We supply robots to machine builders, who fit them into their own handling, palletising and grinding cells. We need a six-axis industrial robot arm that stands on the floor or on a pedestal.

1. Volume is 400 a year. This is a middle-priced product: cost matters, but not ahead of uptime.
2. Payload is 50 kg, with its centre up to 150 mm ahead of the tool face and 100 mm off the face's axis. Reach is 2,700 mm from the base's upright axis to the wrist centre.
3. Speeds are at least 150°/s at the base, 120°/s at the shoulder, 165°/s at the elbow and 220°/s at each wrist axis.
4. The base turns 180° each way, the wrist bends 115° each way, and the tool turns a full turn each way.
5. Repeatability is ±0.1 mm or better.
6. Base, shoulder and elbow need solid end stops that hold their drive's full push. The arm must hold its pose when power is cut, and still know its position afterwards.
7. Mass is 650 kg at most. The foot must fit a pedestal top 650 mm square, on four M20 bolts on a 490 mm square. The connections may overhang at the back.
8. The tool face follows ISO 9409-1-100-6-M8.
9. Our 400 V drive cabinet connects by two 46-pole plugs, size 24B.
10. Builders need a 12-pole 24 V signal line and two 8 mm air hoses, brought to the elbow.
11. Sealing is IP54 for the body and IP65 for the wrist.
12. A fitter must be able to change any motor in the cell without taking the links apart.
13. The maker is a machining and sheet-metal shop that buys in castings. Its mills can't take a piece longer than 700 mm on end, and it can't grind gear teeth.

# The design

**What 50 kg at full stretch asks of each axis**

The shoulder (J2) sets the scale. With the arm level and straight, the payload's centre is 1,170 + 1,330 + 200 + 150 = 2,850 mm from J2, so it brings 50 × 9.81 × 2.85 = 1,400 N m. The links and their drives add an estimated 2,300 N m, for about 3,700 in all. The elbow (J3) sees about 1,350 N m. The wrist bend (J5) holds the payload at 350 mm and 100 aside, which with the hand's own weight is about 190 N m. The forearm's roll (J4) sees nearly the same when the wrist is bent square. The tool axis (J6) needs 50 × 9.81 × 0.1 = 49 N m. The base axis (J1) carries no weight in its turning direction, so its torque is for acceleration.

**A bare arm, held from one side**

The lengths are 200 mm from J1 forward to J2, 1,170 to J3, then 165 up and 1,320 along to the wrist centre. That makes 200 + 1,170 + 1,330 = 2,700 mm.

A balancing spring would relieve J2. But a 5.5 kW motor of 35 N m through a 141:1 reducer, at 85% efficiency, gives about 4,200 N m continuously, which covers the 3,700. The spring would only add mass and a wearing part.

The J3 motor could sit at the shoulder and work through a parallel link. At the elbow its 11.5 kg costs J2 only 11.5 × 9.81 × 1.17 = 132 N m, and there is no link to limit how far the arm folds. It stays at the elbow.

A fork would hold the upper arm on both sides, but it needs a second bearing in line with the first. The J2 reducer's own bearings take 7,056 N m of tilt, and the main sideways load is J1's peak torque of 4,900. One side is enough.

**Motors at the wrist, not shafts through the forearm**

Three motors behind the elbow could drive the wrist through nested shafts and bevel gears. That means long shafts and bevel teeth, in a shop that can't grind teeth. Placing the J5 and J6 motors out at the wrist costs J2 only about 160 N m, at 3.4 kg each. So J5's motor lies across the forearm, 210 mm behind the wrist centre, and drives by a toothed belt. J6's motor rides on the hand and drives by a spur pair.

**Drives, axis by axis**

All six reducers are bought cycloidal units whose main bearings also carry the next link. All motors are bought with brakes, which hold the pose when power goes, and with multi-turn encoders. The rated torques below allow for 75 to 85% efficiency in the gearing.

- J1: 18 N m at 127:1 gives 1,900 N m rated and 4,900 peak. The inertia at full stretch is about 950 kg m², so full speed takes at least 0.6 s.
- J2: 4,200 N m rated against 3,700.
- J3: 14.3 N m at 141:1 gives 1,600 against 1,350.
- J4, J5 and J6 each have a 3.2 N m motor of the same type. They give 250, 240 and 180 N m against about 190, 190 and 49.

J1 and J4 must pass cables through their middles, so their motors stand aside and drive a centre gear on a hollow input. Steel guard tubes keep the leads apart from the grease.

The tightest bearing is J4's. With the payload 150 mm ahead of the tool face, the forearm tilts it with about 1,100 N m at rest. By estimate it reaches its running limit of 2,450 N m with J1 at full speed and the forearm raised. The barrel leaves no room for a wider unit. I specify a long type with its bearings 37 mm apart, and the controller must limit the acceleration of J1 to J3, and hold J1 to 150°/s in such poses. The cabinet is the buyer's, who must be asked whether it can do this; the answer isn't in yet. By estimate J1's own main bearing has little more in hand.

**Iron up to the elbow, aluminium beyond it**

At 400 a year, sand castings with machined seats suit the links. Base, turret and upper arm are ductile iron. An aluminium upper arm of the same section would bend about 2.4 times as far (170 against 70 GPa). Beyond J3 every kilogram works on a long lever, so the elbow, forearm and hand are A356, heat-treated to T6 by the foundry.

The forearm is cast in two. In one piece, the nine screws that hold it to the J4 reducer would sit deep inside a closed tube. The front half is about 820 mm long and can't stand in the mill. A side-and-face cutter therefore cuts its seam face with the piece lying down, and a round and a diamond pin locate it, not a turned spigot. Twelve M6 screws at 8 kN each hold the seam. With 45 mm as the core radius of its ring-shaped face, it begins to lift at 96 kN × 45 mm = 4,300 N m, about twice the estimated emergency-stop load.

**A stop that lets J1 turn the full 180° each way**

A fixed 20 mm post and a 32 mm dog, meeting at a radius of 190 mm, would stop J1 near 172°. So the post becomes a lever that the dog pushes aside. It meets a buffer just past 180°, and solid steel at about 182°. At twice the drive's peak torque the nose takes about 57 kN, and bends at its root with 57 kN × 11 mm / (20 × 20² / 6) = 470 MPa. Tempered 42CrMo4 bears that, as it yields at about 750 MPa. J2 and J3 stop on cast lugs and polyurethane blocks, 1° past each end of their range.

**Gears without ground flanks**

The spur gears are hobbed from 42CrMo4 and induction-hardened on the teeth. Each mesh keeps 0.1 mm of backlash. At J1 this becomes 0.1 / 106 / 34.86 × 2,700 = 0.07 mm at the wrist, or ±0.04 mm of the ±0.1 allowed.

**Leads that twist but never join**

Every lead runs in one length from the base sockets to its plug. The leads for J3 and beyond, and the builder's signal line and hoses, run in a 40 mm conduit, which is parted in a swivel on the turret. The J1 and J2 leads have about a metre free to take the base's turn. The wrist leads make an open coil in the forearm, with about 1,145 mm free: 200° / 1.145 m = 175° a metre. Two lithium cells behind a lid in the base keep the encoders' turn counts.

**Sheet pieces and seals**

Flat covers, brackets and the connector box are laser-cut, and bent where needed, so they need no tools of their own. Flat gaskets are die-cut, and spacer rings set their squeeze.

**Assembly and service**

The turret is built on the J1 reducer and lowered on the base. The upper arm is bolted on from its far side. Elbow and hand are built on the bench and then hung on. The harness is drawn in from the base before the plug housings go on.

Each motor comes off by its own screws, but J5's comes out with its mounting plate, after the belt cover and belt. On every axis but J1 the links or the load beyond must first be propped, because the brake leaves with the motor. Reamed holes on both sides of each axis take a two-pin gauge for setting zero.

**Check against the brief**

- Payload: met at rest, on rated torque at every axis; J2 has the least margin, 4,200 N m against about 3,700. In motion, to be tested: the tilt on the J1 and J4 bearings relies on the controller's limits, and J4's also on the supplier's bearing.
- Reach: met, 2,700 mm.
- Speeds: met by gearing within the motors' top speeds, at 172, 134 and 186°/s, and 253°/s at the slowest wrist axis. J1 keeps the 150°/s asked for in the poses where it is held back. Under full load J2's and J3's speeds aren't shown: lifting 3,700 N m at 120°/s takes about 9 kW from J2's 5.5 kW motor, and 1,350 N m at 165°/s about 5 kW from J3's 3 kW one. Their short-time torques, at 2,820 and 3,880 rpm, must be checked with the supplier.
- Ranges: met, with ±180°, ±130° and ±360°.
- Repeatability: to be tested.
- Stops: to be tested. A crash at full speed crushes the buffers and bends the J1 lever, which are then replaced. J4 to J6 have no solid stops.
- Holding the pose and position: brakes and battery are provided; to be tested.
- Mass: met, about 550 kg.
- Foot: met, 570 mm square on the 490 mm bolt square; the connector box overhangs at the back.
- Tool face, cabinet plugs and builder's lines: met, with six M8 on a 100 mm circle, two 46-pole 24B sockets, and a 12-pole socket and two 8 mm unions at the elbow.
- IP54 and IP65: to be tested.
- Motor changes: met.
- Shop: met. The upper arm (1,472 mm) and front forearm are machined lying down, and no teeth are ground.
- Uptime: not shown. The life of the reducers, gears and belt has to be worked out for a typical duty cycle.
- Cost: not costed.

Two more weak spots remain. The life of the twisting leads needs a test, and the conduit's loop lies against the upper arm in J3's last 12°. Before release the loop must be led clear, or J3's range cut by as much.

design.py (build123d, millimetres) builds the pieces and their assembly, and ends with product, the parts list, where each made piece names the folder of its shop programs. Its other words: bodies: what moves as one, the first standing still; joins: how the copies of a body hold; joints: a tree, each at 0 in the pose drawn; stops: copies that meet at the end of a range; couples: gears, screws, belts and cables; followers: pushed along until they touch; cables: drawn only; order: each copy with the way it comes from, and how far; show: about six seconds of the product at work; stands: false if it is held, hung or bolted down; mounted: what a wall, door or bench holds; pushed: stays until it is moved on; yearly: how many are made in a year; spec: the ratings, loads, sizes and flows of such a product; drives: what moves each axis; tools: tool points with their payload. Part 1 of 5:

FILE: design.py
"""Six-axis industrial robot arm, 50 kg payload, 2700 reach: sand-cast links on cycloidal reducers, with six housed servo motors."""
import math
from collections import defaultdict
from dataclasses import dataclass
from functools import cache

from build123d import *


# ---------------------------------------------------------------- axes and pose
J2_X, J2_Z = -200, 560          # the shoulder, from the foot's centre; the arm points to -x
ARM_L = 1170                    # J2 to J3
J4_RISE = 165                   # J3 to the forearm's axis
FORE_L = 1320                   # J3 to the wrist centre
HAND_L = 200                    # wrist centre to the flange face
LEAN, TILT = 30, 30

TO_ARM = Pos(J2_X, 0, J2_Z) * Rot(0, LEAN, 0)
TO_ELBOW = TO_ARM * Pos(0, 0, ARM_L)
TO_FOREARM = TO_ELBOW * Pos(0, 0, J4_RISE)
TO_WRIST = TO_FOREARM * Pos(-FORE_L, 0, 0)
TO_HAND = TO_WRIST * Rot(0, -TILT, 0)

UP, DOWN, NEAR, FAR, FRONT, REAR = (0, 0, 1), (0, 0, -1), (0, -1, 0), (0, 1, 0), (-1, 0, 0), (1, 0, 0)
CENTRE = ((0, 0),)

# ---------------------------------------------------------------- shop standards
DRAFT, STOCK = 1.5, 3           # sand castings: degrees, and stock on machined faces
PLAY, WIDE_PLAY = 0.04, 0.12    # comes off a pilot or spigot: in a bored or turned seat, and in a milled one over 100 across
LEAD = 1                        # lead-in chamfer of seats
PITCH = {3: 0.5, 4: 0.7, 5: 0.8, 6: 1, 8: 1.25, 10: 1.5, 12: 1.75, 16: 2}
CLEAR = {3: 3.4, 4: 4.5, 5: 5.5, 6: 6.6, 8: 9, 10: 11, 12: 13.5, 16: 17.5}
HEAD = {3: 5.5, 4: 7, 5: 8.5, 6: 10, 8: 13, 10: 16, 12: 18, 16: 24}          # ISO 4762
SPOT = {4: 8, 5: 10, 6: 11, 8: 15, 10: 18, 12: 20, 16: 26}
KEYS = {15: (5, 5, 2.3), 19: (6, 6, 2.8), 22: (6, 6, 2.8), 35: (10, 8, 3.3)}  # DIN 6885: shaft to width, height, depth in the hub
FINE = {8: 1, 12: 1.5, 14: 1, 16: 1.5, 20: 1, 25: 1.5, 32: 1.5, 50: 1.5}     # threads of plugs, glands and fittings
PLUG_M, PLUG_L, DRAIN_M, DRAIN_L = 8, 8, 16, 10                              # DIN 906 grease and drain plugs
CLINCH = {4: (5.4, 7.9, 2), 5: (6.4, 8.7, 2), 6: (8.7, 11, 4)}               # self-clinching nuts: hole, body, height
ZERO_D, ZERO_DEPTH = 6, 8       # reamed on both sides of every axis; a two-pin gauge enters the pair only at the axis's zero
SINK_D, CAP_D = 15, 17          # countersink for ISO 10642 M6, and the hole for a cap over it
BUFFER_L, BUFFER_W, BUFFER_H, BUFFER_GRIP, BUFFER_SCREWS = 60, 40, 20, 6, ((-15, 0), (15, 0))     # polyurethane blocks of the J2 and J3 stops
LUG_DRAFT, OVERRUN = 3, 1       # of the stop lugs, which meet their buffers flat, so many degrees past each end of the range


@dataclass(frozen=True)
class Motor:
    """A housed AC servo motor; its flange face is z = 0, the body lies above it and the sockets look along +x."""
    frame: int
    pcd: int
    m: int
    pilot: float
    pilot_h: int
    shaft: int
    shaft_l: int
    flange: int
    body: int
    cap: int
    cap_l: int
    kw: float
    nm: float
    top_rpm: int
    kg: float
    stator: int     # the laminated core's outside, the rotor's over its magnets, and the length of both
    rotor: int
    core: int


# The three large motors give their rated torque at under 16 kPa in the air gap, which a shut frame bears for long
MOTOR_1 = Motor(130, 145, 8, 110, 5, 22, 58, 14, 225, 78, 40, 3.8, 18, 4000, 14, 118, 78, 124)
MOTOR_2 = Motor(180, 200, 12, 114.3, 4, 35, 79, 20, 260, 92, 48, 5.5, 35, 3500, 30, 162, 106, 136)
MOTOR_3 = Motor(130, 145, 8, 110, 5, 22, 58, 14, 188, 78, 38, 3, 14.3, 4500, 11.5, 118, 78, 96)
MOTOR_W = Motor(80, 90, 6, 70, 3, 19, 35, 10, 126, 64, 24, 1, 3.2, 5000, 3.4, 64, 38, 48)


@dataclass(frozen=True)
class Reducer:
    """A cycloidal reducer; its case bears on z = 0 and its carrier looks along +z."""
    od: int
    pcd: int
    n: int
    m: int
    pilot: int
    spigot: int
    back: int
    flange: int
    nose: int
    face: int
    out_d: int
    out_pcd: int
    out_n: int
    out_m: int
    input_d: int
    dowel: int
    race: int       # the radial section of its main bearings
    ratio: float
    moment: int     # N m of tilt that its main bearings bear in running; twice this in an emergency stop


REDUCER_1 = Reducer(350, 324, 12, 12, 280, 12, 12, 92, 92, 103, 250, 196, 12, 16, 100, 8, 12, 34.86, 8820)
REDUCER_2 = Reducer(325, 304, 18, 12, 280, 14, 50, 30, 60, 73, 250, 200, 12, 16, 56, 8, 12, 141, 7056)
REDUCER_3 = Reducer(238, 220, 12, 10, 200, 12, 38, 22, 46, 58, 170, 136, 12, 12, 38, 8, 8, 141, 3920)
REDUCER_4 = Reducer(222, 204, 12, 8, 184, 10, 30, 18, 42, 54, 160, 128, 9, 10, 62, 6, 10, 32.54, 2450)      # the long type, with its bearings wide apart
REDUCER_W = Reducer(127, 115, 12, 5, 102, 22, 22, 14, 28, 35, 92, 78, 12, 6, 20, 5, 5, 81, 784)
J6_RATIO = 63


@dataclass(frozen=True)
class Gear:
    module: float
    teeth: int
    width: int
    length: float
    hub: int
    bore: int

    @property
    def r(self):
        return self.module * self.teeth / 2


J1_PINION, J1_GEAR = Gear(2, 29, 25, 52.5, 40, 22), Gear(2, 106, 22, 33, 130, 90)
J4_PINION, J4_GEAR = Gear(1.5, 30, 16, 31.5, 32, 19), Gear(1.5, 90, 14, 22, 94, 58)
J6_PINION, J6_GEAR = Gear(1.5, 26, 16, 31.5, 32, 19), Gear(1.5, 30, 14, 22.5, 28, 15)
BACKLASH = 0.05                 # off each wheel's teeth
BELT_PITCH, BELT_W, MOTOR_TEETH, REDUCER_TEETH, BELT_SPAN = 5, 15, 32, 40, 210          # HTD 5M

# ---------------------------------------------------------------- base
FOOT, FOOT_R, FOOT_Z0, FOOT_Z1 = 570, 45, 10, 38
FOOT_PAD, FOOT_PAD_Z, FLOOR_BOLTS, FLOOR_HOLE = 135, 43, 490, 22
DOME_R, DECK_Z, DECK_UNDER, BASE_WALL = 250, 165, 135, 12
TUNNEL_W, REAR_X, REAR_W, REAR_Z = 236, 285, 260, 205
SIDE_W, SIDE_Y, SIDE_Z, SIDE_BACK_Y = 224, 275, 148, 200      # the battery box
CELL_X, CELL_Y, BOARD_PLUG = -8, 12, (58, 0)    # on its board
MARK_R = 204                                    # zero-mark lugs
BOX_TOP_L, BOX_FOOT_L, BOX_Z0, BOX_Z1, BOX_T = 86, 116, 14, 200, 3
STOP_W, STOP_L, STOP_H = 60, 160, 35
STOP_BACK, STOP_SCREW_Y = 21, 55                # from the lever's pin to the block's back, and to each side to its screws
STOP_PLATE, STOP_PIN, LEVER_L, LEVER_W = 20, 16, 75, 34
LEVER_NOSE, LEVER_TAPER = 20, (50, 61)          # the width of its nose
LEVER_SWING, LEVER_LANDS = 16, 20               # the lever swings aside and meets a buffer with J1 just past 180 degrees, and the block itself at 182
ROD_D, ROD_ALONG = 16, 18                       # these buffers, and where along the lever they touch, short of the flank that it lands on
DRAIN_Z, J1_SUMP_R, J1_SUMP_Z = 148.5, 76, 152  # J1's grease gathers under its carrier, and leaves through the near lug
TUBE_1, TUBE_4 = (75, 67, 104, 8), (45, 39, 72, 6)     # guard tubes: outside, bore, flange, its thickness
TUBE_CORD, TUBE_GROOVE_W, TUBE_GROOVE_H = 2, 2.7, 1.5  # an O-ring at the tube's root, which its flange presses into a step of the casting
LIP_SEALS = {"J1": (TUBE_1[0], 95, 10), "J4": (TUBE_4[0], 62, 8), "J5": (REDUCER_W.input_d, 32, 7)}     # shaft, outside, width
SEAL_LEADS, SEAL_LEAD_ANGLE = {75: 4.5, 45: 3.5, 20: 2}, 20     # DIN 3760: by shaft, what its lead-in takes off the diameter, so that its end enters the free lip

# ---------------------------------------------------------------- turret
J1_SEAT_Z, DISC_R, DISC_Z, TURRET_PART_Z = 263, 200, 355, 312
J1_MOTOR_TURN, J1_MOTOR_Z, GEAR_ROOM_Z = -57, 365, 338
RING_R, SKIRT_R, RING_STEP_Y, SKIRT_Y, CUP_R = 172, 182, 114, 197, 159
J2_MOTOR_Y, J2_SEAT_Y = 50, 135
J2_RANGE, J2_LUG_Y = (-90, 135), 138            # from upright, forward
DOG_X, DOG_Z, DOG_T, DOG_W = -175.5, 290, 25, 32                # the J1 dog hangs under a lug, with its back along the drum
DOG_HEAD_W, DOG_HEAD_H, DOG_GRIP, DOG_SCREWS = 82, 36, 23, ((-28, 0), (28, 0))
DOG_L, DOG_BEVEL, DOG_BEVEL_L = 124, 22, 62                     # its tail's flanks are bevelled, and lie flat on the lever's nose when that has landed

# ---------------------------------------------------------------- upper arm (z along it, from J2)
ARM_NEAR, ARM_PART_Y, ARM_WALL = 202, 216, 9
BEAM = [(-40, 140, 272), (40, 160, 298), (120, 150, 326), (220, 122, 344), (330, 110, 342), (480, 107, 328), (650, 107, 314), (870, 106, 301),
        (1030, 106, 288), (1170, 104, 256)]     # place, half width, far face
HUB2_R, HUB2_Y, HUB2_FLOOR, HUB2_COVER_Y, HUB2_MOUTH = 187, 200, 230, 286, 120
HUB3_R, HUB3_Y, HUB3_FLOOR, HUB3_COVER_Y, HUB3_MOUTH = 115, 150, 178, 260, 82
OVAL_Z, OVAL_L, OVAL_W, OVAL_T = 634, 124, 66, 5
ARM_LUG_Z, ARM_LUG_W, ARM_LUG_Y = 222, 58, 206  # the J2 stop lug: place, and width and place of its root
J3_RANGE, J3_BUFFER_R, J3_BUFFER_Y, J3_BUFFER_OUT, J3_LUG_TURN = (-185, 80), 150, 174, 24, 30     # a buffer's middle, and how far its face stands from its lug's line
CLAMP_PADS = [(300, 348), (880, 305)]           # conduit clamps: place, face
CONDUIT_D = 40                                  # its bore is 34, and the eleven leads and hoses fill 58% of that

# ---------------------------------------------------------------- elbow (from J3; the forearm lies along -x)
DRUM_R, DRUM_Y0, DRUM_Y1, J3_MOTOR_Y, J3_SEAT_Y = 135, 50, 145, 28, 100
BARREL_R, BARREL_X0, BARREL_X1, J4_SEAT_X, J4_MOTOR_X = 121, -232, -116, -204, -119
WEB = [(-84, -84, -44, 58, 139), (-40, -128, -66, 32, 140), (10, -165, -80, -2, 141), (56, -212, -88, -38, 141), (110, -224, -96, -62, 138),
       (165, -224, -124, -70, 112)]             # height, front, rear, near, far
ELBOW_LUG_R, ELBOW_LUG_Y = (140, 186), (116, 196)       # the J3 stop lug on the web's far side
HARNESS_TURN = 40                               # the way the conduit comes to the J4 axis

# ---------------------------------------------------------------- forearm (the rear one from the elbow, the front one from the wrist centre)
COLLAR_R, REAR_X0, SEAM_X, FORE_WALL = 115, -236, -585, 7
SEAM_PCD, SEAM_MOUTH, SEAM_COLLAR, SEAM_GRIP, SEAM_EDGE = 208, 174, 38, 35, 2
REAR_COLLAR = 39
GLAND_X, GLAND_WALL = 390, 12           # the wall that shuts the tube, a hand's length behind the wrist pocket
HATCH_X, HATCH_Y, HATCH_L, HATCH_W = -421, -108, 198, 106
SEAM = FORE_L + SEAM_X
SPOON = [(-95, 86, 140, 118, 4), (0, 86, 140, 118, 4), (110, 84, 140, 114, 4), (200, 80, 146, 104, 3.6), (270, 79, 152, 88, 3), (330, 79, 146, 70, 2.6),
         (400, 80, 122, 42, 2.3), (470, 81, 94, 13, 2), (540, 84, 84, 0, 2), (620, 89, 89, 0, 2), (705, 95, 95, 0, 2)]   # place, half height, far face, flat, fullness
CHEEK_R, CHEEK_Y, BELT_RIM_Y, BELT_COVER_Y, BELT_END_X = 88, 78, 128, 156, 280
J5_SEAT_Y, J5_MOTOR_Y, J5_BOLT_Y, PLATE_T = 47, 95, 101, 8
WRIST_SUMP_D, J5_SUMP_H = 52, 8                 # grease rooms in front of the J5 and J6 carriers

# ---------------------------------------------------------------- hand (from the wrist centre)
TILT_R, TILT_Y0, TILT_Y1, CAP_R = 86, 16, 76, 73
HAND_R, HAND_X, J6_SEAT_X, J6_MOTOR_X = 71, -157, -143, -62
NOSE_R, NOSE_L = 64.5, 24
FLANGE_D, FLANGE_T, FLANGE_PCD, FLANGE_RECESS = 125, 16, 100, 63    # ISO 9409-1-100-6-M8


# ---------------------------------------------------------------- sketches
def facing(way, x=0, y=0, z=0, turn=0):
    """A work plane at a point, looking one way, turned about its normal."""
    plane = Plane((x, y, z), x_dir=(0, 1, 0) if way[0] else (1, 0, 0), z_dir=way)
    return Plane(plane.location * Rot(0, 0, turn))


def moved(plane, x=0, y=0, z=0):
    return Plane(plane.location * Pos(x, y, z))


def flipped(plane, z=0):
    return Plane(plane.location * Pos(0, 0, z) * Rot(180, 0, 0))


def radial(axis, r, z, turn):
    """A work plane that looks outward from an axis."""
    return Plane(axis.location * Pos(0, 0, z) * Rot(0, 0, turn) * Pos(r, 0, 0) * Rot(0, 90, 0))


def polar(r, angle):
    return r * math.cos(math.radians(angle)), r * math.sin(math.radians(angle))


def circle(pcd, n, start=0):
    return tuple(polar(pcd / 2, start + 360 * k / n) for k in range(n))


def grid(w, h):
    return ((w / 2, h / 2), (-w / 2, h / 2), (-w / 2, -h / 2), (w / 2, -h / 2))


def quartered(*points):
    """The corners of one side, repeated round all four."""
    return [(x * c - y * s, x * s + y * c, *r) for c, s in ((1, 0), (0, 1), (-1, 0), (0, -1)) for x, y, *r in points]


def box_edge(x0, x1, y0, y1, r=0):
    return tuple((x, y, r) if r else (x, y) for x, y in ((x1, y1), (x0, y1), (x0, y0), (x1, y0)))


def tangents(circles):
    """For circles (x, y, r) in anticlockwise order: where a taut band meets, rounds and leaves each."""
    ways = []
    for (x0, y0, r0), (x1, y1, r1) in zip(circles, [*circles[1:], circles[0]]):
        ways.append(math.atan2(y1 - y0, x1 - x0) - math.acos((r0 - r1) / math.hypot(x1 - x0, y1 - y0)))
    spans = [(a, a + (b - a) % math.tau) for a, b in zip([ways[-1], *ways], ways)]
    return [[(x + r * math.cos(t), y + r * math.sin(t)) for t in (a, (a + b) / 2, b)] for (x, y, r), (a, b) in zip(circles, spans)]


def band(*circles):
    """The outline of a taut band round circles."""
    arcs = tangents(circles)
    edges = []
    for arc, after in zip(arcs, [*arcs[1:], arcs[0]]):
        edges += [Edge.make_three_point_arc(*arc), Edge.make_line(arc[2], after[0])]
    return Face(Wire(edges))


def oblong(x0, x1, y0, y1, r):
    return band((x1 - r, y1 - r, r), (x0 + r, y1 - r, r), (x0 + r, y0 + r, r), (x1 - r, y0 + r, r))


def square(w, h, r):
    return oblong(-w / 2, w / 2, -h / 2, h / 2, r)


def slot(length, width):
    return band(((length - width) / 2, 0, width / 2), ((width - length) / 2, 0, width / 2))


def disc(d):
    return Face(Wire.make_circle(d / 2))


def corners(points):
    """For points (x, y) or (x, y, radius): each corner as one point, or as the three points of its arc."""
    out = []
    for before, p, after in zip([points[-1], *points], points, [*points[1:], points[0]]):
        c = Vector(p[:2])
        if len(p) == 2:
            out.append([c])
            continue
        a, b = (Vector(before[:2]) - c).normalized(), (Vector(after[:2]) - c).normalized()
        half = math.acos(a.dot(b)) / 2
        leg = p[2] / math.tan(half)
        out.append([c + a * leg, c + (a + b).normalized() * (p[2] / math.sin(half) - p[2]), c + b * leg])
    return out


def outline(*points):
    """A polygon whose corners may be rounded."""
    spots, edges = corners(points), []
    for spot, after in zip(spots, [*spots[1:], spots[0]]):
        if len(spot) == 3:
            edges.append(Edge.make_three_point_arc(*spot))
        edges.append(Edge.make_line(spot[-1], after[0]))
    face = Face(Wire(edges))
    return face if face.normal_at().Z > 0 else -face


def turned(plane, *points, mode=Mode.ADD):
    """Revolves a profile of (r, z) about the plane's normal."""
    side = Plane(plane.location * Rot(0, 0, 37) * Rot(90, 0, 0))
    return revolve(side * outline(*points), Axis(plane.origin, plane.z_dir), mode=mode)


def raised(plane, sketch, height, taper=0, mode=Mode.ADD):
    """Extrudes a sketch from a plane along its normal."""
    return extrude(plane * sketch, height, dir=plane.z_dir, taper=taper, mode=mode)


def parted(plane, sketch, above, below, taper=DRAFT):
    """Extrudes a sketch to both sides of a parting, with draft."""
    raised(plane, sketch, above, taper)
    extrude(-(plane * sketch), below, taper=taper)


def spoon_section(x, half, far, flat, full):
    """The front forearm across x: a half circle on the near side, flats, and a fuller curve on the far side."""
    turns = [math.pi * k / 200 for k in range(201)]
    fine = [(flat + (far - flat) * abs(math.sin(t)) ** (2 / full), half * math.copysign(abs(math.cos(t)) ** (2 / full), math.cos(t))) for t in turns]
    fine = [(-half * math.sin(t), -half * math.cos(t)) for t in turns[100:]] + fine + [(-half * math.sin(t), -half * math.cos(t)) for t in turns[:101]]
    run = [0]
    for a, b in zip(fine, fine[1:]):
        run.append(run[-1] + math.dist(a, b))
    points = []
    for k in range(28):
        s = run[-1] * (k + 0.5) / 28
        i = max(j for j, r in enumerate(run) if r <= s)
        t = (s - run[i]) / (run[i + 1] - run[i])
        points.append((x, *(u + (v - u) * t for u, v in zip(fine[i], fine[i + 1]))))
    return Face(Wire([Edge.make_spline(points, periodic=True, parameters=list(range(29)))]))


def beam_section(z, half, far, wall=0):
    """The upper arm across z: a flat near face, sides drafted from the parting, and a rounded far face."""
    lean = math.tan(math.radians(DRAFT + 0.5))
    w, near, far = half - wall, ARM_NEAR + wall, far - wall
    small, large = 12 - wall / 2, 30 - wall
    side = [(w, near, small), (w - lean * (far - near), far, large)]
    return Pos(0, 0, z) * outline(*side, *[(-x, y, r) for x, y, r in side[::-1]])


# ---------------------------------------------------------------- machined features; each lies on its finished face, with z toward the tool
@dataclass(frozen=True, eq=False)
class Round:
    """A round face or bore. inner: where its floor begins; cored: its wall as cast (None on an open face, 0 in solid metal); seat: its wall is a fit."""
    name: str
    at: Plane
    d: float
    height: float
    inner: float = 0
    cored: float = None
    lead: float = 0
    seat: bool = True


@dataclass(frozen=True, eq=False)
class Flat:
    """An oblong face or pocket, milled down by height; corner: its radius."""
    name: str
    at: Plane
    w: float
    h: float
    height: float = STOCK + 1
    corner: float = 10


@dataclass(frozen=True, eq=False)
class Holes:
    """kind: drill, ream, tap, port (a fine thread), sink (countersunk in the point of a cap's hole) or spot (a spot face, cut from depth above). through: the drill's whole depth."""
    name: str
    at: Plane
    points: tuple
    d: float
    depth: float
    kind: str = "drill"
    through: float = 0

    @property
    def pitch(self):
        return FINE[self.d] if self.kind == "port" else PITCH[self.d]

    @property
    def drill(self):
        return round(self.d - self.pitch + 0.01, 1) if self.kind in ("tap", "port") else self.d - (0.2 if self.d <= 13 else 0.5) * (self.kind == "ream")

    @property
    def drilled(self):
        return self.through or self.depth + (3 * self.pitch if self.kind in ("tap", "port") else 1.5 * (self.kind == "ream"))

    def places(self, z=0):
        return [self.at.location * Pos(x, y, z) for x, y in self.points]


def cutters(feature):
    """The solids that one feature takes away."""
    f = feature
    if isinstance(f, Flat):
        return [Solid.extrude(f.at * square(f.w, f.h, f.corner), f.at.z_dir * f.height)]
    if isinstance(f, Round):
        r, h = f.d / 2, f.height
        rim = [(r, h - f.lead), (r + f.lead, h)] if f.lead else [(r, h)]
        return [f.at * Solid.revolve(Plane.XZ * outline((0, 0), (r, 0), *rim, (0, h)), 360, Axis.Z)]
    r, core = f.d / 2, f.drill / 2
    if f.kind == "spot":
        profile = [(0, 0), (r, 0), (r, f.depth), (0, f.depth)]
    else:
        step = [(r, -f.depth), (core, -f.depth)] if core < r and f.drilled > f.depth else []
        edge = core if step else r
        mouth = [(0, 0), (CAP_D / 2, 0), (SINK_D / 2 - 1.5, -1.5), (r, r - SINK_D / 2)] if f.kind == "sink" else [(0, 0.5), (r, 0.5)]
        point = 0.3 * f.drill if f.kind == "port" and f.through else 0      # where it breaks into a room, the drill's point marks the far wall
        profile = [*mouth, *step, (edge, -f.drilled), (0, -f.drilled - point)]
    tool = Solid.revolve(Plane.XZ * outline(*profile), 360, Axis.Z)
    return [place * tool for place in f.places()]


def machine(features):
    """Cuts the features out of the part that is being built."""
    for kinds in ((Round, Flat), (Holes,)):
        tools = [solid for f in features.values() if isinstance(f, kinds) for solid in cutters(f)]
        if tools:
            add(tools, mode=Mode.SUBTRACT, clean=False)


def named(*features):
    return {f.name: f for f in features}


def spigot_d(bore):
    return bore - (PLAY if bore <= 100 else WIDE_PLAY)


def thread_depth(m):
    return 2 * m + 3


def case_seat(name, at, reducer, skirt=0):
    """The seat of a reducer's case: counterbore or open face, H7 pilot bore, tapped circle, and the hole of the diamond pin that clocks it."""
    r = reducer
    face = Round(f"{name} counterbore", at, r.od + 3, skirt, r.pilot - 2 * STOCK, r.od + 3 - 2 * STOCK, LEAD, False) if skirt else \
        Round(f"{name} face", at, r.od + 12, STOCK + 1, r.pilot - 2 * STOCK)
    return [face, Round(f"{name} pilot bore", moved(at, z=-r.spigot - 2), r.pilot, r.spigot + 2, r.pilot - 2 * STOCK, r.pilot - 2 * STOCK, LEAD),
            Holes(f"{name} case screws", at, circle(r.pcd, r.n, 180 / r.n), r.m, thread_depth(r.m), "tap"),
            Holes(f"{name} case dowel", at, (polar(r.pcd / 2, 180),), r.dowel, r.dowel * 1.5, "ream")]


def carrier_seat(name, at, reducer, recess, wall, inner, spot=None):
    """The seat of a reducer's carrier: H7 recess, bolt circle with spot faces behind, and the hole of the diamond pin that clocks it."""
    r = reducer
    bolts = circle(r.out_pcd, r.out_n, 180 / r.out_n)
    return [Round(f"{name} recess", at, r.out_d, recess, inner, r.out_d - 2 * STOCK, LEAD),
            Holes(f"{name} carrier screws", at, bolts, CLEAR[r.out_m], wall + STOCK + 2),
            Holes(f"{name} spot faces", flipped(at, -wall), bolts, spot or SPOT[r.out_m], STOCK + 1, "spot"),
            Holes(f"{name} carrier dowel", at, (polar(r.out_pcd / 2, 0),), r.dowel, r.dowel * 1.5, "ream")]


def motor_bolts(motor):
    return grid(*[motor.pcd / math.sqrt(2)] * 2)


def motor_seat(name, at, motor, depth, tap=0, aside=0):
    """A motor's pad: face, H7 pilot bore and four blind tapped holes."""
    return [Flat(f"{name} motor pad", moved(at, y=aside), motor.frame + 26, motor.frame + 26, STOCK + 0.5),
            Round(f"{name} motor bore", moved(at, z=-depth), motor.pilot, depth, motor.pilot - 2 * STOCK, motor.pilot - 2 * STOCK, 0.5),
            Holes(f"{name} motor screws", at, motor_bolts(motor), motor.m, tap or thread_depth(motor.m), "tap")]


def screw_bosses(at, motor, d, depth):
    """Taken from a gear room's core, they keep the motor's screw holes out of the grease."""
    add([Solid.make_cylinder(d / 2, depth - 4, moved(at, x, y, -depth)) for x, y in motor_bolts(motor)], mode=Mode.SUBTRACT)


def seal_seat(name, mouth):
    shaft, od, width = LIP_SEALS[name]
    return Round(f"{name} seal bore", moved(mouth, z=-width), od, width, shaft + 4, shaft + 4, 0.5)


def grease_ports(name, at, points, wall):
    """The plane lies 1 above the cast face."""
    return Holes(f"{name} grease ports", at, points, PLUG_M, PLUG_L + 4 if wall > 18 else wall - 1.5, "port", wall)


def tube_seat(at, sizes, rim):
    """Where a guard tube's flange bears: its face, the O-ring's step, and the lead-in of the bore."""
    od, cored = sizes[0], sizes[0] - 2 * STOCK
    return [Round("tube seat", at, sizes[2] + rim, STOCK + 1, cored), Round("tube ring step", moved(at, z=-TUBE_GROOVE_H), od + 2 * TUBE_GROOVE_W, TUBE_GROOVE_H, cored),
            Round("tube lead-in", moved(at, z=-TUBE_GROOVE_H - 3), od, 3, cored, cored, 0.5)]


def zero_hole(name, at):
    return Holes(f"{name} zero hole", at, CENTRE, ZERO_D, ZERO_DEPTH, "ream", ZERO_DEPTH)


def buffer_holes(name, seats):
    return [Holes(f"{name} buffer screws {k}", at, BUFFER_SCREWS, 6, 13, "tap") for k, at in enumerate(seats, 1)]


# ---------------------------------------------------------------- where the drives sit, each in its link's own frame
J1_SEAT = facing(DOWN, z=J1_SEAT_Z, turn=-J1_MOTOR_TURN)
J1_OUT = flipped(J1_SEAT, REDUCER_1.face)
J1_MOTOR = facing(UP, *polar(J1_PINION.r + J1_GEAR.r, J1_MOTOR_TURN), J1_MOTOR_Z, J1_MOTOR_TURN)
SHOULDER = facing(FAR, J2_X, 0, J2_Z)
J2_SEAT = moved(SHOULDER, z=J2_SEAT_Y)
J2_MOTOR = facing(NEAR, J2_X, J2_MOTOR_Y, J2_Z, -90)
J2_OUT = facing(NEAR, y=J2_SEAT_Y + REDUCER_2.face)
J3_SEAT = facing(FAR, y=J3_SEAT_Y)
J3_MOTOR = facing(NEAR, y=J3_MOTOR_Y, turn=180)
J3_OUT = facing(NEAR, 0, J3_SEAT_Y + REDUCER_3.face, ARM_L)
J4_SEAT = facing(FRONT, J4_SEAT_X, 0, J4_RISE)
J4_MOTOR = facing(REAR, J4_MOTOR_X, -J4_PINION.r - J4_GEAR.r, J4_RISE, 90)
J4_OUT = facing(REAR, J4_SEAT_X - REDUCER_4.face)
J5_SEAT = facing(FAR, y=J5_SEAT_Y)
J5_OUT = facing(NEAR, y=J5_SEAT_Y + REDUCER_W.face)
J5_MOTOR = facing(NEAR, BELT_SPAN, J5_MOTOR_Y)
J6_SEAT = facing(FRONT, J6_SEAT_X)
J6_MOTOR = facing(REAR, J6_MOTOR_X, -J6_PINION.r - J6_GEAR.r, 0, -90)
J6_OUT = facing(REAR, J6_SEAT_X - REDUCER_W.face)


# ---------------------------------------------------------------- base
@cache
def base_outside():
    with BuildPart() as p:
        parting = facing(UP, z=FOOT_Z0)
        raised(parting, square(FOOT, FOOT, FOOT_R), FOOT_Z1 - FOOT_Z0, DRAFT)
        edge = FOOT / 2 - 2
        for turn in range(0, 360, 90):      # corner pads below and above the foot
            pad = outline((edge, edge, FOOT_R - 2), (edge - FOOT_PAD, edge, 10), (edge - FOOT_PAD, edge - FOOT_PAD, 10), (edge, edge - FOOT_PAD, 10))
            raised(facing(DOWN, z=FOOT_Z0, turn=turn), pad, FOOT_Z0 + STOCK, 5)
            top = outline((edge - 2, edge - 2, FOOT_R - 4), (edge - 90, edge - 2, 20), (120, 190, 12), (190, 120, 12), (edge - 2, edge - 90, 20))
            raised(facing(UP, z=FOOT_Z1 - 1, turn=turn), top, FOOT_PAD_Z - FOOT_Z1 + 1, 25)
        turned(Plane.XY, (0, 30), (DOME_R + 2, 30), (DOME_R - 18, 112, 120), (166, 158, 10), (150, 160, 6), (146, DECK_Z + STOCK), (0, DECK_Z + STOCK))
        # cable tunnel, rising to the rear flange
        loft([facing(REAR, x) * outline((-TUNNEL_W / 2, 20), (TUNNEL_W / 2, 20), (TUNNEL_W / 2 - 5, z, 10), (5 - TUNNEL_W / 2, z, 10))
              for x, z in ((90, 146), (REAR_X - 40, 194))], ruled=True)
        turned(Plane.XY, (152, 161), (212, 161, 6), (216, 200), (152, 200), mode=Mode.SUBTRACT)       # room for the J1 case and the dog
        raised(parting, oblong(REAR_X - 50, REAR_X + STOCK + 6, -REAR_W / 2 - 4, REAR_W / 2 + 4, 9), REAR_Z + STOCK - FOOT_Z0, DRAFT)
        raised(facing(REAR, REAR_X + STOCK, 0, REAR_Z / 2), square(REAR_W + 20, REAR_Z + 20, 5), 10, mode=Mode.SUBTRACT)
        raised(facing(UP, z=DECK_Z), oblong(REAR_X - STOP_W - 3, REAR_X - 40, -STOP_L / 2 - 14, STOP_L / 2 + 14, 8), REAR_Z + STOCK - DECK_Z, DRAFT)      # ledge under the stop
        # battery box on the far side
        raised(facing(UP, z=FOOT_Z0 + 1), oblong(-SIDE_W / 2 - 2, SIDE_W / 2 + 2, 100, SIDE_Y + STOCK + 3, 8), SIDE_Z - FOOT_Z0 - 1, DRAFT)
        for turn in (180, 270):             # zero-mark lugs
            raised(facing(UP, z=100, turn=turn), outline((140, -19), (MARK_R + 4, -19), (MARK_R + 4, 19), (140, 19)), 63, 3)
    return p.part


@cache
def base_room():
    with BuildPart() as p:
        under, top = DECK_UNDER - STOCK, DECK_Z + 25
        recess = J1_OUT.origin.Z + STOCK
        turned(Plane.XY, (0, -25), (DOME_R - 8, -25), (DOME_R - BASE_WALL + 1, 34), (DOME_R - 29, 106, 104), (182, under, 14), (TUBE_1[0] / 2 - STOCK, under),
               (TUBE_1[0] / 2 - STOCK, J1_SUMP_Z), (J1_SUMP_R - 1, J1_SUMP_Z, 3), (J1_SUMP_R, recess), (REDUCER_1.out_d / 2 - STOCK, recess), (REDUCER_1.out_d / 2 - STOCK, top), (0, top))
        half = TUNNEL_W / 2 - 2 * BASE_WALL
        loft([facing(REAR, x) * oblong(-half, half, 36, z, 30) for x, z in ((110, 128), (212, 148), (REAR_X - 37, 178), (REAR_X + 35, 178))], ruled=True)
        raised(facing(FAR, y=SIDE_BACK_Y), oblong(10 - SIDE_W / 2, SIDE_W / 2 - 10, 8 - SIDE_Z, -44, 20), 50, mode=Mode.SUBTRACT)
    return p.part


@cache
def base_battery_room():
    with BuildPart() as p:
        raised(facing(FAR, y=SIDE_BACK_Y + 10), oblong(23 - SIDE_W / 2, SIDE_W / 2 - 23, 22 - SIDE_Z, -58, 12), SIDE_Y - SIDE_BACK_Y + 40)
    return p.part


BOX_SEAT = facing(REAR, REAR_X, 0, (BOX_Z0 + BOX_Z1) / 2)
LID_SEAT = facing(FAR, 0, SIDE_Y, (SIDE_Z + 36) / 2)
STOP_SEAT, STOP_MIDDLE = facing(UP, REAR_X - STOP_BACK, 0, REAR_Z), STOP_BACK - STOP_W / 2
LID_W, LID_H = SIDE_W - 8, SIDE_Z - 44
BASE_FEATURES = named(
    *[Flat(f"foot pad {k + 1}", facing(DOWN, x, y), FOOT_PAD + 12, FOOT_PAD + 12) for k, (x, y) in enumerate(grid(FOOT - FOOT_PAD - 4, FOOT - FOOT_PAD - 4))],
    *tube_seat(facing(DOWN, z=DECK_UNDER), TUBE_1, 8),
    Holes("tube screws", facing(DOWN, z=DECK_UNDER), circle(TUBE_1[2] - 14, 4, 45), 5, 10, "tap"),
    Holes("floor dowels", facing(DOWN), ((-FLOOR_BOLTS / 2, 180), (FLOOR_BOLTS / 2, -180)), 12, 20, "ream"),
    Round("deck", facing(UP, z=DECK_Z), 310, STOCK + 1, REDUCER_1.out_d - 2 * STOCK),
    *carrier_seat("J1", J1_OUT, REDUCER_1, DECK_Z - J1_OUT.origin.Z, J1_OUT.origin.Z - DECK_UNDER, 2 * J1_SUMP_R - 4),
    Round("tube bore", facing(UP, z=DECK_UNDER - STOCK - 1), TUBE_1[0], J1_SUMP_Z - DECK_UNDER + STOCK + 1.5, TUBE_1[0] - 2 * STOCK, TUBE_1[0] - 2 * STOCK),
    Holes("J1 drain", radial(Plane.XY, MARK_R + 3, DRAIN_Z, 270), CENTRE, DRAIN_M, DRAIN_L + 6, "port", MARK_R - 50),
    zero_hole("J1", radial(Plane.XY, MARK_R + 2, 150, 180)),
    Flat("stop pad", moved(STOP_SEAT, STOP_MIDDLE), STOP_W + 28, REAR_W + 30),
    Holes("stop screws", STOP_SEAT, ((STOP_MIDDLE, -STOP_SCREW_Y), (STOP_MIDDLE, STOP_SCREW_Y)), 16, 32, "tap", 36),
    Holes("stop pin", STOP_SEAT, CENTRE, STOP_PIN, 16, "ream"),
    Holes("floor bolts", facing(UP, z=FOOT_PAD_Z - 1), grid(FLOOR_BOLTS, FLOOR_BOLTS), FLOOR_HOLE, FOOT_PAD_Z + STOCK + 1),
    Holes("jack holes", facing(UP, z=FOOT_Z1), grid(270, 530), 10, FOOT_Z1 - FOOT_Z0 + 3, "tap", FOOT_Z1 - FOOT_Z0 + 6),
    Holes("floor bolt faces", facing(UP, z=FOOT_PAD_Z - 1), grid(FLOOR_BOLTS, FLOOR_BOLTS), 42, 3, "spot"),
    Flat("rear flange", BOX_SEAT, REAR_W + 14, 210, STOCK + 1, 1),
    Holes("box screws", BOX_SEAT, grid(200, 116), 6, 12, "tap"),
    Holes("earth screw", BOX_SEAT, ((-103, -25),), 6, 13, "tap"),
    Flat("lid face", moved(LID_SEAT, y=-3), SIDE_W + 10, SIDE_Z - 36, 8, 1),
    Holes("gland hole", moved(LID_SEAT, z=SIDE_BACK_Y + 10 - SIDE_Y), (BOARD_PLUG,), 12, 14, "port", 18),
    Holes("lid screws", LID_SEAT, (*grid(LID_W - 14, 70), *grid(68, LID_H - 14)), 5, 10, "tap"))


def make_base():
    with BuildPart() as p:
        add(base_outside())
        add([base_room(), base_battery_room()], mode=Mode.SUBTRACT)
        machine(BASE_FEATURES)
    return p.part


# ---------------------------------------------------------------- turret
GUIDE_TURN, LEADS_TURN = 16, 222        # round the J1 axis: the conduit's bracket, and that of the J1 and J2 leads
GUIDE_SEAT, LEADS_SEAT = (facing(UP, *polar(73, turn), DISC_Z + 5, turn) for turn in (GUIDE_TURN, LEADS_TURN))
GUIDE_SCREWS = ((0, -16), (0, 16))
J2_LUGS = [(Plane(facing(NEAR, J2_X, ARM_LUG_Y, J2_Z, 90 + end + way * OVERRUN).location * Pos(ARM_LUG_Z, way * ARM_LUG_W / 2) * Rot(way * LUG_DRAFT, 0, 0)
                  * Pos(0, way * BUFFER_H, ARM_LUG_Y - J2_LUG_Y)), way) for end, way in zip(J2_RANGE, (-1, 1))]
J2_BUFFER_SEATS = [Plane(at.location * Rot(90 * way, 0, 90)) for at, way in J2_LUGS]


@cache
def shoulder_outside():
    """The shoulder ring on its leg, cut off aslant on the motor side."""
    with BuildPart() as p:
        foot = 322 - J2_Z
        loft([facing(NEAR, J2_X, y, J2_Z) * band((0, 0, RING_R), (front, foot, 14), (rear, foot + 8, 14))
              for y, front, rear in ((-50, 26, 130), (RING_STEP_Y + 6, -26, 270))], ruled=True)
        split(bisect_by=Plane((J2_X, 14, J2_Z), z_dir=(-0.1, 1, -0.16)), keep=Keep.TOP)
        turned(SHOULDER, (0, RING_STEP_Y - 14), (RING_R - 4, RING_STEP_Y - 14), (SKIRT_R, RING_STEP_Y + 12, 12), (SKIRT_R, SKIRT_Y + STOCK), (0, SKIRT_Y + STOCK))
        for at, way in J2_LUGS:
            raised(moved(at, z=-BUFFER_L / 2 - 2), outline((-70, 0), (BUFFER_W / 2 + 2, 0, 2), (BUFFER_W / 2 + 2, 30 * way, 6), (-100, 62 * way)), BUFFER_L + 4)
        for at in J2_BUFFER_SEATS:
            raised(at, square(BUFFER_L + 10, BUFFER_W + 6, 5), BUFFER_H + 30, mode=Mode.SUBTRACT)
        raised(facing(UP, J2_X + 4, 88, J2_Z + 150), square(96, 48, 14), 42, 12)      # boss for a tapped hole
    return p.part


@cache
def turret_outside():
    with BuildPart() as p:
        z, r = J1_SEAT_Z - STOCK, REDUCER_1.od / 2 + 1
        turned(Plane.XY, (0, z), (r, z), (r + 1, 281, 6), (190, 287, 6), (191, 300, 5), (DISC_R - 0.5, 304, 5), (DISC_R, TURRET_PART_Z), (DISC_R - 1, 328, 8),
               (178, 334, 14), (160, DISC_Z - 3, 24), (60, DISC_Z), (0, DISC_Z))
        parting = moved(J1_MOTOR, z=TURRET_PART_Z - J1_MOTOR_Z)
        side, boss = ((73, -36, 6), (66, -27, 8), (66, 27, 8), (73, 36, 6)), (73, 73, 20)      # the motor's pad, with a boss at each corner
        parted(parting, outline(*quartered(*side, boss)), J1_MOTOR_Z + STOCK - TURRET_PART_Z, 30)
        parted(facing(UP, z=TURRET_PART_Z, turn=-28), oblong(150, 244, -26, 26, 9), 50, 14)      # bracket lug
        parted(facing(UP, z=TURRET_PART_Z, turn=-150), oblong(DISC_R - 20, DISC_R + 4, -21, 21, 4), 12, 12)      # flat pad on the rim
        parted(facing(UP, z=TURRET_PART_Z), oblong(DOG_X - DOG_T - 4, -150, -DOG_HEAD_W / 2 - 2, DOG_HEAD_W / 2 + 2, 6), 8, TURRET_PART_Z - DOG_Z + STOCK)       # lug for the dog
        turned(facing(UP, -180, 62), (0, 292), (50, 292, 12), (76, TURRET_PART_Z - 4, 6), (77, TURRET_PART_Z), (74, 326, 10), (45, 345), (0, 345))    # chin under the ring
        add(shoulder_outside())
        turned(Plane.XY, (0, DISC_Z + 1), (64, DISC_Z + 1, 8), (70, 520), (0, 520), mode=Mode.SUBTRACT)    # way for the harness
        for seat in (GUIDE_SEAT, LEADS_SEAT):
            raised(moved(seat, z=-12), square(30, 58, 8), 12, 3)
    return p.part


@cache
def turret_gear_room():
    with BuildPart() as p:
        r, seal = REDUCER_1.pilot / 2 - STOCK, TUBE_1[0] / 2 + 2
        turned(Plane.XY, (0, 230), (r, 230), (r, 322, 20), (118, GEAR_ROOM_Z, 8), (seal, GEAR_ROOM_Z), (seal, DISC_Z + 25), (0, DISC_Z + 25))
        bore = MOTOR_1.pilot / 2 - STOCK
        turned(J1_MOTOR, (0, -73), (24, -73, 6), (bore, -62, 8), (bore, 25), (0, 25))
    return p.part


@cache
def turret_cup():
    """The cup round the J2 motor, and through its floor the reducer's room."""
    with BuildPart() as p:
        loft([facing(NEAR, J2_X, y, J2_Z) * band((0, 0, r), (x, -z, small))
              for y, r, x, z, small in ((J2_MOTOR_Y + 2, CUP_R - 2, 20, 20, 134), (-60, CUP_R + 4, 76, 80, 118))], ruled=True)
        fillet(p.faces().sort_by(Axis.Y)[-1].edges(), 4)
        raised(moved(J2_MOTOR, z=-3), square(MOTOR_2.frame + 12, MOTOR_2.frame + 12, 24), 3 + STOCK, mode=Mode.SUBTRACT)
        bore, pilot, skirt = MOTOR_2.pilot / 2 - STOCK, REDUCER_2.pilot / 2 - STOCK, (REDUCER_2.od + 3) / 2 - STOCK
        turned(SHOULDER, (0, 30), (bore, 30), (bore, 74), (pilot, 74, 8), (pilot, J2_SEAT_Y + STOCK), (skirt, J2_SEAT_Y + STOCK), (skirt, SKIRT_Y + 30), (0, SKIRT_Y + 30))
        screw_bosses(J2_MOTOR, MOTOR_2, 28, 31)
    return p.part


@cache
def turret_pockets():
    with BuildPart() as p:
        far = facing(NEAR, J2_X, 176, J2_Z)
        raised(far, band((184, -98, 10), (126, -172, 16), (202, -172, 16)), 102)
        raised(moved(far, z=26), band((78, -186, 10), (-16, -198, 12), (2, -224, 12), (56, -212, 10)), 126)
    return p.part


DOG_SEAT, DOG_PAD = facing(FRONT, DOG_X, 0, DOG_Z, 180), facing(DOWN, DOG_X - DOG_T / 2, 0, DOG_Z, 90)
TURRET_FEATURES = named(
    *case_seat("J1", J1_SEAT, REDUCER_1),
    Flat("dog pad", facing(DOWN, DOG_X - 17, 0, DOG_Z), 34, DOG_HEAD_W + 22, DOG_Z - J1_SEAT_Z + 1, 9.5),
    Holes("dog screws", DOG_PAD, DOG_SCREWS, 12, 25, "tap"),
    Holes("dog dowel", DOG_PAD, CENTRE, 12, 18, "ream"),
    zero_hole("J1", radial(Plane.XY, DOG_T + 4 - DOG_X, DOG_Z + 7, 180)),
    zero_hole("J2", radial(SHOULDER, SKIRT_R, 182, -30)),
    *motor_seat("J1", J1_MOTOR, MOTOR_1, 12),
    Holes("guide screws", GUIDE_SEAT, GUIDE_SCREWS, 6, 12, "tap"),
    Holes("lead bracket screws", LEADS_SEAT, GUIDE_SCREWS, 6, 12, "tap"),
    seal_seat("J1", facing(DOWN, z=GEAR_ROOM_Z)),
    grease_ports("J1", facing(UP, z=DISC_Z - 1), (polar(122, 0), polar(122, 215), polar(122, 250), polar(122, 30)), 40),
    Round("skirt edge", moved(SHOULDER, z=SKIRT_Y), 2 * SKIRT_R + 8, STOCK + 1, REDUCER_2.od + 3 - 2 * STOCK),
    *case_seat("J2", J2_SEAT, REDUCER_2, SKIRT_Y - J2_SEAT_Y),
    *motor_seat("J2", J2_MOTOR, MOTOR_2, 26, 18),
    grease_ports("J2", moved(J2_MOTOR, z=-1), circle(240, 4), 28),
    *buffer_holes("J2", J2_BUFFER_SEATS),
    Holes("boss hole", facing(NEAR, J2_X - 24, 69, J2_Z + 181), CENTRE, 8, 14, "tap"),
    Holes("bracket holes", Plane(facing(UP, z=336, turn=-28).location * Pos(226, -26) * Rot(90, 0, 0)), ((0, -10), (0, 14)), 8, 12, "tap"))


def make_turret():
    with BuildPart() as p:
        add(turret_outside())
        add([turret_gear_room(), turret_cup(), turret_pockets()], mode=Mode.SUBTRACT)
        machine(TURRET_FEATURES)
    return p.part


# ---------------------------------------------------------------- upper arm
HUB2, HUB3 = facing(FAR), facing(FAR, z=ARM_L)
ARM_FACE = facing(NEAR, y=ARM_NEAR)
OVAL = facing(NEAR, 0, ARM_NEAR, OVAL_Z, 90)
J3_LUGS = [(facing(NEAR, 0, ARM_NEAR + 12, ARM_L, -90 + side * J3_LUG_TURN), side) for side in (-1, 1)]
J3_LUG_FLANK = J3_BUFFER_OUT - BUFFER_H + (ARM_NEAR + 12 - J3_BUFFER_Y) * math.tan(math.radians(LUG_DRAFT))       # at the lug's root
J3_BUFFER_SEATS = [Plane(at.location * Pos(J3_BUFFER_R, side * (J3_BUFFER_OUT - BUFFER_H), at.origin.Y - J3_BUFFER_Y) * Rot(side * (LUG_DRAFT - 90), 0, 0)) for at, side in J3_LUGS]


@cache
def arm_outside():
    with BuildPart() as p:
        loft([beam_section(*row) for row in BEAM])
        turned(HUB2, (0, HUB2_Y - STOCK), (HUB2_R - 0.6, HUB2_Y - STOCK), (HUB2_R, ARM_PART_Y), (HUB2_R - 1, 236, 40), (158, HUB2_COVER_Y + STOCK, 16), (0, HUB2_COVER_Y + STOCK))
        turned(HUB3, (0, HUB3_Y - STOCK), (HUB3_R - 2, HUB3_Y - STOCK), (HUB3_R, ARM_PART_Y), (HUB3_R - 1.5, HUB3_COVER_Y + STOCK, 8), (0, HUB3_COVER_Y + STOCK))
        inside = moved(ARM_FACE, z=-4)
        raised(facing(NEAR, 0, ARM_LUG_Y, ARM_LUG_Z), square(ARM_LUG_W, BUFFER_W + 10, 6), ARM_LUG_Y - J2_LUG_Y + BUFFER_L / 2, LUG_DRAFT)       # J2 stop lug
        raised(moved(inside, y=ARM_LUG_Z), outline((-84, -62, 12), (84, -62, 12), (70, 46, 24), (-70, 46, 24)), 9, 30)
        for at, side in J3_LUGS:                                                       # J3 stop lugs
            raised(at, oblong(100, J3_BUFFER_R + BUFFER_L / 2 + 6, *sorted((side * J3_LUG_FLANK, side * -34)), 5), at.origin.Y - HUB3_Y - 2, LUG_DRAFT)
        raised(moved(inside, 80, 408), square(26, 58, 10), 10, 15)                     # pad for a cable clip
        for z, y in CLAMP_PADS:
            raised(facing(FAR, 0, y - 14, z), square(96, 44, 12), 14 + STOCK, 10)
    return p.part


@cache
def arm_room():
    with BuildPart() as p:
        loft([beam_section(*row, ARM_WALL) for row in [(120, 120, 326), *BEAM[3:-1], (1100, 105, 274)]])
        for hub, r, y in ((HUB2, HUB2_MOUTH + 32, HUB2_COVER_Y - 14), (HUB3, HUB3_MOUTH + 31, HUB3_COVER_Y - 14)):       # walls round the cover seats
            turned(hub, (0, y), (r - 6, y), (r, y + 6), (r + 4, 360), (0, 360), mode=Mode.SUBTRACT)
        turned(HUB2, (0, 190), (205, 190), (205, ARM_NEAR + ARM_WALL - 2), (172, HUB2_FLOOR + STOCK + 2), (0, HUB2_FLOOR + STOCK + 2), mode=Mode.SUBTRACT)
        floor = HUB2_FLOOR + STOCK
        turned(HUB2, (0, floor), (168, floor, 8), (148, HUB2_COVER_Y - 14, 8), (HUB2_MOUTH, HUB2_COVER_Y - 14), (HUB2_MOUTH, 340), (0, 340))
        floor = HUB3_FLOOR + STOCK
        turned(HUB3, (0, floor), (HUB3_R - 13, floor, 8), (HUB3_R - 13, HUB3_COVER_Y - 14, 8), (HUB3_MOUTH, HUB3_COVER_Y - 14), (HUB3_MOUTH, 330), (0, 330))
        raised(moved(OVAL, z=-20), slot(OVAL_L - 12, OVAL_W - 12), 50)
    return p.part


@cache
def arm_recesses():
    """Cast recesses for the carriers, sunk further in the middle for their grease."""
    with BuildPart() as p:
        for at, reducer, relief in ((J2_OUT, REDUCER_2, 70), (J3_OUT, REDUCER_3, 46)):
            r = reducer.out_d / 2 - STOCK
            turned(at, (0, -6), (relief - 6, -6, 3), (relief, STOCK), (r, STOCK), (r + 0.3, 14), (0, 14))
    return p.part


HUB2_COVER, HUB3_COVER = moved(HUB2, z=HUB2_COVER_Y), moved(HUB3, z=HUB3_COVER_Y)
CLAMP_SEATS = [facing(FAR, 0, y, z) for z, y in CLAMP_PADS]
CLAMP_HOLES = ((-34, 0), (34, 0))

ARM_FEATURES = named(
    Round("J2 hub face", facing(NEAR, y=HUB2_Y), 2 * HUB2_R + 6, STOCK + 4, REDUCER_2.out_d - 2 * STOCK),
    *carrier_seat("J2", J2_OUT, REDUCER_2, J2_OUT.origin.Y - HUB2_Y, HUB2_FLOOR - J2_OUT.origin.Y, 128),
    Round("J3 hub face", facing(NEAR, 0, HUB3_Y, ARM_L), 2 * HUB3_R + 6, STOCK + 1, REDUCER_3.out_d - 2 * STOCK),
    *carrier_seat("J3", J3_OUT, REDUCER_3, J3_OUT.origin.Y - HUB3_Y, HUB3_FLOOR - J3_OUT.origin.Y, 82),
    Round("J2 cover seat", HUB2_COVER, 2 * HUB2_MOUTH + 44, 50, 2 * HUB2_MOUTH, 2 * HUB2_MOUTH + 44 - 2 * STOCK, seat=False),
    Holes("J2 cover screws", HUB2_COVER, circle(2 * HUB2_MOUTH + 20, 8, 22.5), 5, 8, "tap"),
    Round("J3 cover seat", HUB3_COVER, 2 * HUB3_MOUTH + 42, 30, 2 * HUB3_MOUTH, 2 * HUB3_MOUTH + 42 - 2 * STOCK, seat=False),
    Holes("J3 cover screws", HUB3_COVER, circle(2 * HUB3_MOUTH + 20, 6), 5, 8, "tap"),
    grease_ports("J2", moved(HUB2, z=HUB2_FLOOR + STOCK + 1), circle(90, 4, 45), 24),
    grease_ports("J3", moved(HUB3, z=HUB3_FLOOR + STOCK + 1), circle(56, 2), 22),
    *[f for k, at in enumerate(CLAMP_SEATS) for f in (Flat(f"clamp pad {k + 1}", at, 106, 52), Holes(f"clamp screws {k + 1}", at, CLAMP_HOLES, 6, 18, "tap", 21))],
    *buffer_holes("J3", J3_BUFFER_SEATS),
    zero_hole("J2", radial(HUB2, HUB2_R, HUB2_Y + 12, -30)),
    zero_hole("J3", radial(HUB3, HUB3_R - 1, HUB3_Y + 15, -30)),
    Flat("oval seat", moved(OVAL, z=-OVAL_T), OVAL_L, OVAL_W, OVAL_T + 1, OVAL_W / 2 - 1),
    Holes("clip holes", moved(ARM_FACE, 80, 408, 6), ((0, -16), (0, 16)), 8, 9, "tap"))


def make_upper_arm():
    with BuildPart() as p:
        add(arm_outside())
        add([arm_room(), arm_recesses()], mode=Mode.SUBTRACT)
        machine(ARM_FEATURES)
    return p.part


# ---------------------------------------------------------------- elbow housing
J4_AXIS = facing(REAR, z=J4_RISE)
BOOT_SEAT, J4_ROOM_X = facing(REAR, BARREL_X1, 0, J4_RISE, HARNESS_TURN), -134
BOOT_D, BOOT_SCREWS, BOOT_FEET = 92, circle(76, 3, 60), ((60, -22), (60, 22))       # the harness bracket's gasket and its screws, and two more under the conduit
SOCKET_SEAT, BARREL_PORT = radial(J4_AXIS, BARREL_R - 8, -164, 146), radial(J4_AXIS, BARREL_R - 6, -164, 223)
DRUM_BOSSES = facing(NEAR, y=DRUM_Y0 - 3), tuple(polar(108, a) for a in (-100, -75, -50))


def elbow_lug():
    """The J3 stop lug's root: a wedge, whose flanks lie flat on the arm's buffers."""
    apart = 180 - J3_LUG_TURN - (J3_RANGE[1] - J3_RANGE[0]) / 2 - OVERRUN
    draft = (J3_BUFFER_Y - ELBOW_LUG_Y[0]) * math.tan(math.radians(LUG_DRAFT))
    flank = [(r, r * math.tan(math.radians(apart)) - (J3_BUFFER_OUT - draft) / math.cos(math.radians(apart)), 7) for r in ELBOW_LUG_R]
    return facing(FAR, y=ELBOW_LUG_Y[0], turn=sum(J3_RANGE) / 2 - 90), outline(*flank, *[(r, -y, corner) for r, y, corner in flank[::-1]])


@cache
def elbow_outside():
    with BuildPart() as p:
        turned(facing(FAR), (0, DRUM_Y0), (DRUM_R - 14, DRUM_Y0, 12), (DRUM_R, J3_SEAT_Y + 6, 60), (DRUM_R - 1, DRUM_Y1 + STOCK), (0, DRUM_Y1 + STOCK))
        raised(facing(NEAR, y=DRUM_Y0 + 4), outline(*quartered((76, -38, 6), (69, -29, 8), (69, 29, 8), (76, 38, 6), (76, 76, 20))), DRUM_Y0 + 4 - J3_MOTOR_Y + STOCK, 3)
        loft([Pos(0, 0, z) * oblong(x0, x1, y0, y1, 9) for z, x0, x1, y0, y1 in WEB])
        loft([Pos(0, 0, z) * oblong(x0 - 3, x0 + 14, y0 - 7, y0 + 16, 4) for z, x0, _, y0, _ in WEB[:-1]])       # a rim along the web's near edge
        raised(*elbow_lug(), ELBOW_LUG_Y[1] - ELBOW_LUG_Y[0], LUG_DRAFT)
        turned(J4_AXIS, (0, BARREL_X0 - STOCK), (BARREL_R + 2, BARREL_X0 - STOCK), (BARREL_R + 2, J4_SEAT_X - 2, 4), (BARREL_R - 3, J4_SEAT_X + 4, 4),
               (BARREL_R - 10, -166, 40), (86, BARREL_X1 - 6, 14), (50, BARREL_X1 - 6, 3), (47, BARREL_X1 + STOCK), (0, BARREL_X1 + STOCK))
        raised(moved(J4_MOTOR, z=-56), square(90, 90, 12), 56 + STOCK, 1)
        raised(moved(SOCKET_SEAT, z=-24), square(40, 62, 8), 26, 3)
        raised(moved(BARREL_PORT, z=-15), disc(30), 14, 10)
        for x, y in DRUM_BOSSES[1]:
            raised(moved(DRUM_BOSSES[0], x, y, -8), disc(22), 8, 10)
        raised(moved(BOOT_SEAT, z=-5.5), oblong(0, 92, -72, 58, 10) - disc(BOOT_D + 12), 40, mode=Mode.SUBTRACT)       # room for the harness bracket, and for a grease plug beside it
        for x, y in BOOT_FEET:
            raised(moved(BOOT_SEAT, x, y, -12), disc(17), 14, 5)
        raised(moved(BOOT_SEAT, z=STOCK), disc(BOOT_D + 24), 30, mode=Mode.SUBTRACT)
        raised(moved(J4_MOTOR, z=STOCK), square(110, 110, 10), 30, mode=Mode.SUBTRACT)
        raised(moved(J3_MOTOR, z=STOCK), square(160, 160, 10), 80, mode=Mode.SUBTRACT)
        raised(SOCKET_SEAT, square(56, 90, 10), 30, mode=Mode.SUBTRACT)
    return p.part


@cache
def elbow_j3_room():
    with BuildPart() as p:
        bore, pilot, skirt = MOTOR_3.pilot / 2 - STOCK, REDUCER_3.pilot / 2 - STOCK, (REDUCER_3.od + 3) / 2 - STOCK
        turned(facing(FAR), (0, 0), (bore, 0), (bore, 46), (62, 46, 4), (62, 60), (pilot, 60), (pilot, J3_SEAT_Y + STOCK), (skirt, J3_SEAT_Y + STOCK), (skirt, DRUM_Y1 + 30), (0, DRUM_Y1 + 30))
    return p.part


@cache
def elbow_j4_room():
    with BuildPart() as p:
        pilot, skirt, seal = REDUCER_4.pilot / 2 - STOCK, (REDUCER_4.od + 3) / 2 - STOCK, TUBE_4[0] / 2 + 2
        turned(J4_AXIS, (0, BARREL_X0 - 30), (skirt, BARREL_X0 - 30), (skirt, J4_SEAT_X - STOCK, 6), (pilot, J4_SEAT_X - STOCK), (pilot, -152, 16), (74, J4_ROOM_X, 6),
               (seal, J4_ROOM_X), (seal, BARREL_X1 + 25), (0, BARREL_X1 + 25))
        bore = MOTOR_W.pilot / 2 - STOCK
        turned(J4_MOTOR, (0, -50), (bore, -50, 10), (bore, 25), (0, 25))
        screw_bosses(J4_MOTOR, MOTOR_W, 15, 18.5)
    return p.part


@cache
def elbow_pocket():
    with BuildPart() as p:
        loft([facing(NEAR, y=y) * band(*circles) for y, *circles in (
            (170, (-182, 98, 8), (-192, 80, 8), (-162, 42, 8)), (122, (-182, 98, 8), (-192, 80, 8), (-162, 42, 8)), (80, (-158, 84, 8), (-180, 70, 9), (-146, 32, 9)),
            (56, (-120, 72, 14), (-174, 64, 9), (-138, 24, 10)), (6, (-118, 54, 14), (-164, 56, 8), (-128, 28, 10)))], ruled=True)
    return p.part


ELBOW_FEATURES = named(
    Round("drum edge", facing(FAR, y=DRUM_Y1), 2 * DRUM_R + 8, STOCK + 1, REDUCER_3.od + 3 - 2 * STOCK),
    *case_seat("J3", J3_SEAT, REDUCER_3, DRUM_Y1 - J3_SEAT_Y),
    *motor_seat("J3", J3_MOTOR, MOTOR_3, 20),
    grease_ports("J3", facing(NEAR, y=DRUM_Y0 - 1), tuple(polar(87, a) for a in (-90, 0, 90)), 15),
    Holes("drum holes", *DRUM_BOSSES, 8, 12, "tap"),
    zero_hole("J3", radial(facing(FAR), DRUM_R, DRUM_Y1 - 12, -30)),
    Round("barrel edge", facing(FRONT, BARREL_X0, 0, J4_RISE), 2 * BARREL_R + 12, STOCK + 1, REDUCER_4.od + 3 - 2 * STOCK),
    *case_seat("J4", J4_SEAT, REDUCER_4, J4_SEAT_X - BARREL_X0),
    *motor_seat("J4", J4_MOTOR, MOTOR_W, 10, 11.5),
    seal_seat("J4", facing(FRONT, J4_ROOM_X, 0, J4_RISE)),
    grease_ports("J4", moved(BOOT_SEAT, z=-5), (polar(62, -72), polar(62, 72)), 17),
    grease_ports("J4 barrel", BARREL_PORT, CENTRE, 31.5),
    zero_hole("J4", radial(J4_AXIS, BARREL_R - 4, J4_SEAT_X + 10, 90)),
    Holes("boss holes", facing(NEAR, J4_MOTOR_X - 26, J4_MOTOR.origin.Y - 45, J4_RISE), ((8, 0), (0, -24), (0, 24)), 5, 5, "tap"),
    Round("boot seat", BOOT_SEAT, BOOT_D + 18, STOCK + 1, TUBE_4[0] + 4),
    Holes("boot feet", BOOT_SEAT, BOOT_FEET, 18, STOCK, "spot"),
    Holes("boot screws", BOOT_SEAT, (*BOOT_SCREWS, *BOOT_FEET), 5, 10, "tap"),
    Holes("socket screws", SOCKET_SEAT, ((4, -22), (4, 22)), 5, 11, "tap"))


def make_elbow_housing():
    with BuildPart() as p:
        add(elbow_outside())
        add([elbow_j3_room(), elbow_j4_room(), elbow_pocket()], mode=Mode.SUBTRACT)
        machine(ELBOW_FEATURES)
    return p.part


# ---------------------------------------------------------------- rear forearm
TUBE_AXIS = facing(REAR)
HATCH = facing(NEAR, HATCH_X, HATCH_Y)
HATCH_SCREWS = ((HATCH_L / 2 - 11, 0), (11 - HATCH_L / 2, 0), *grid(62, HATCH_W - 20))
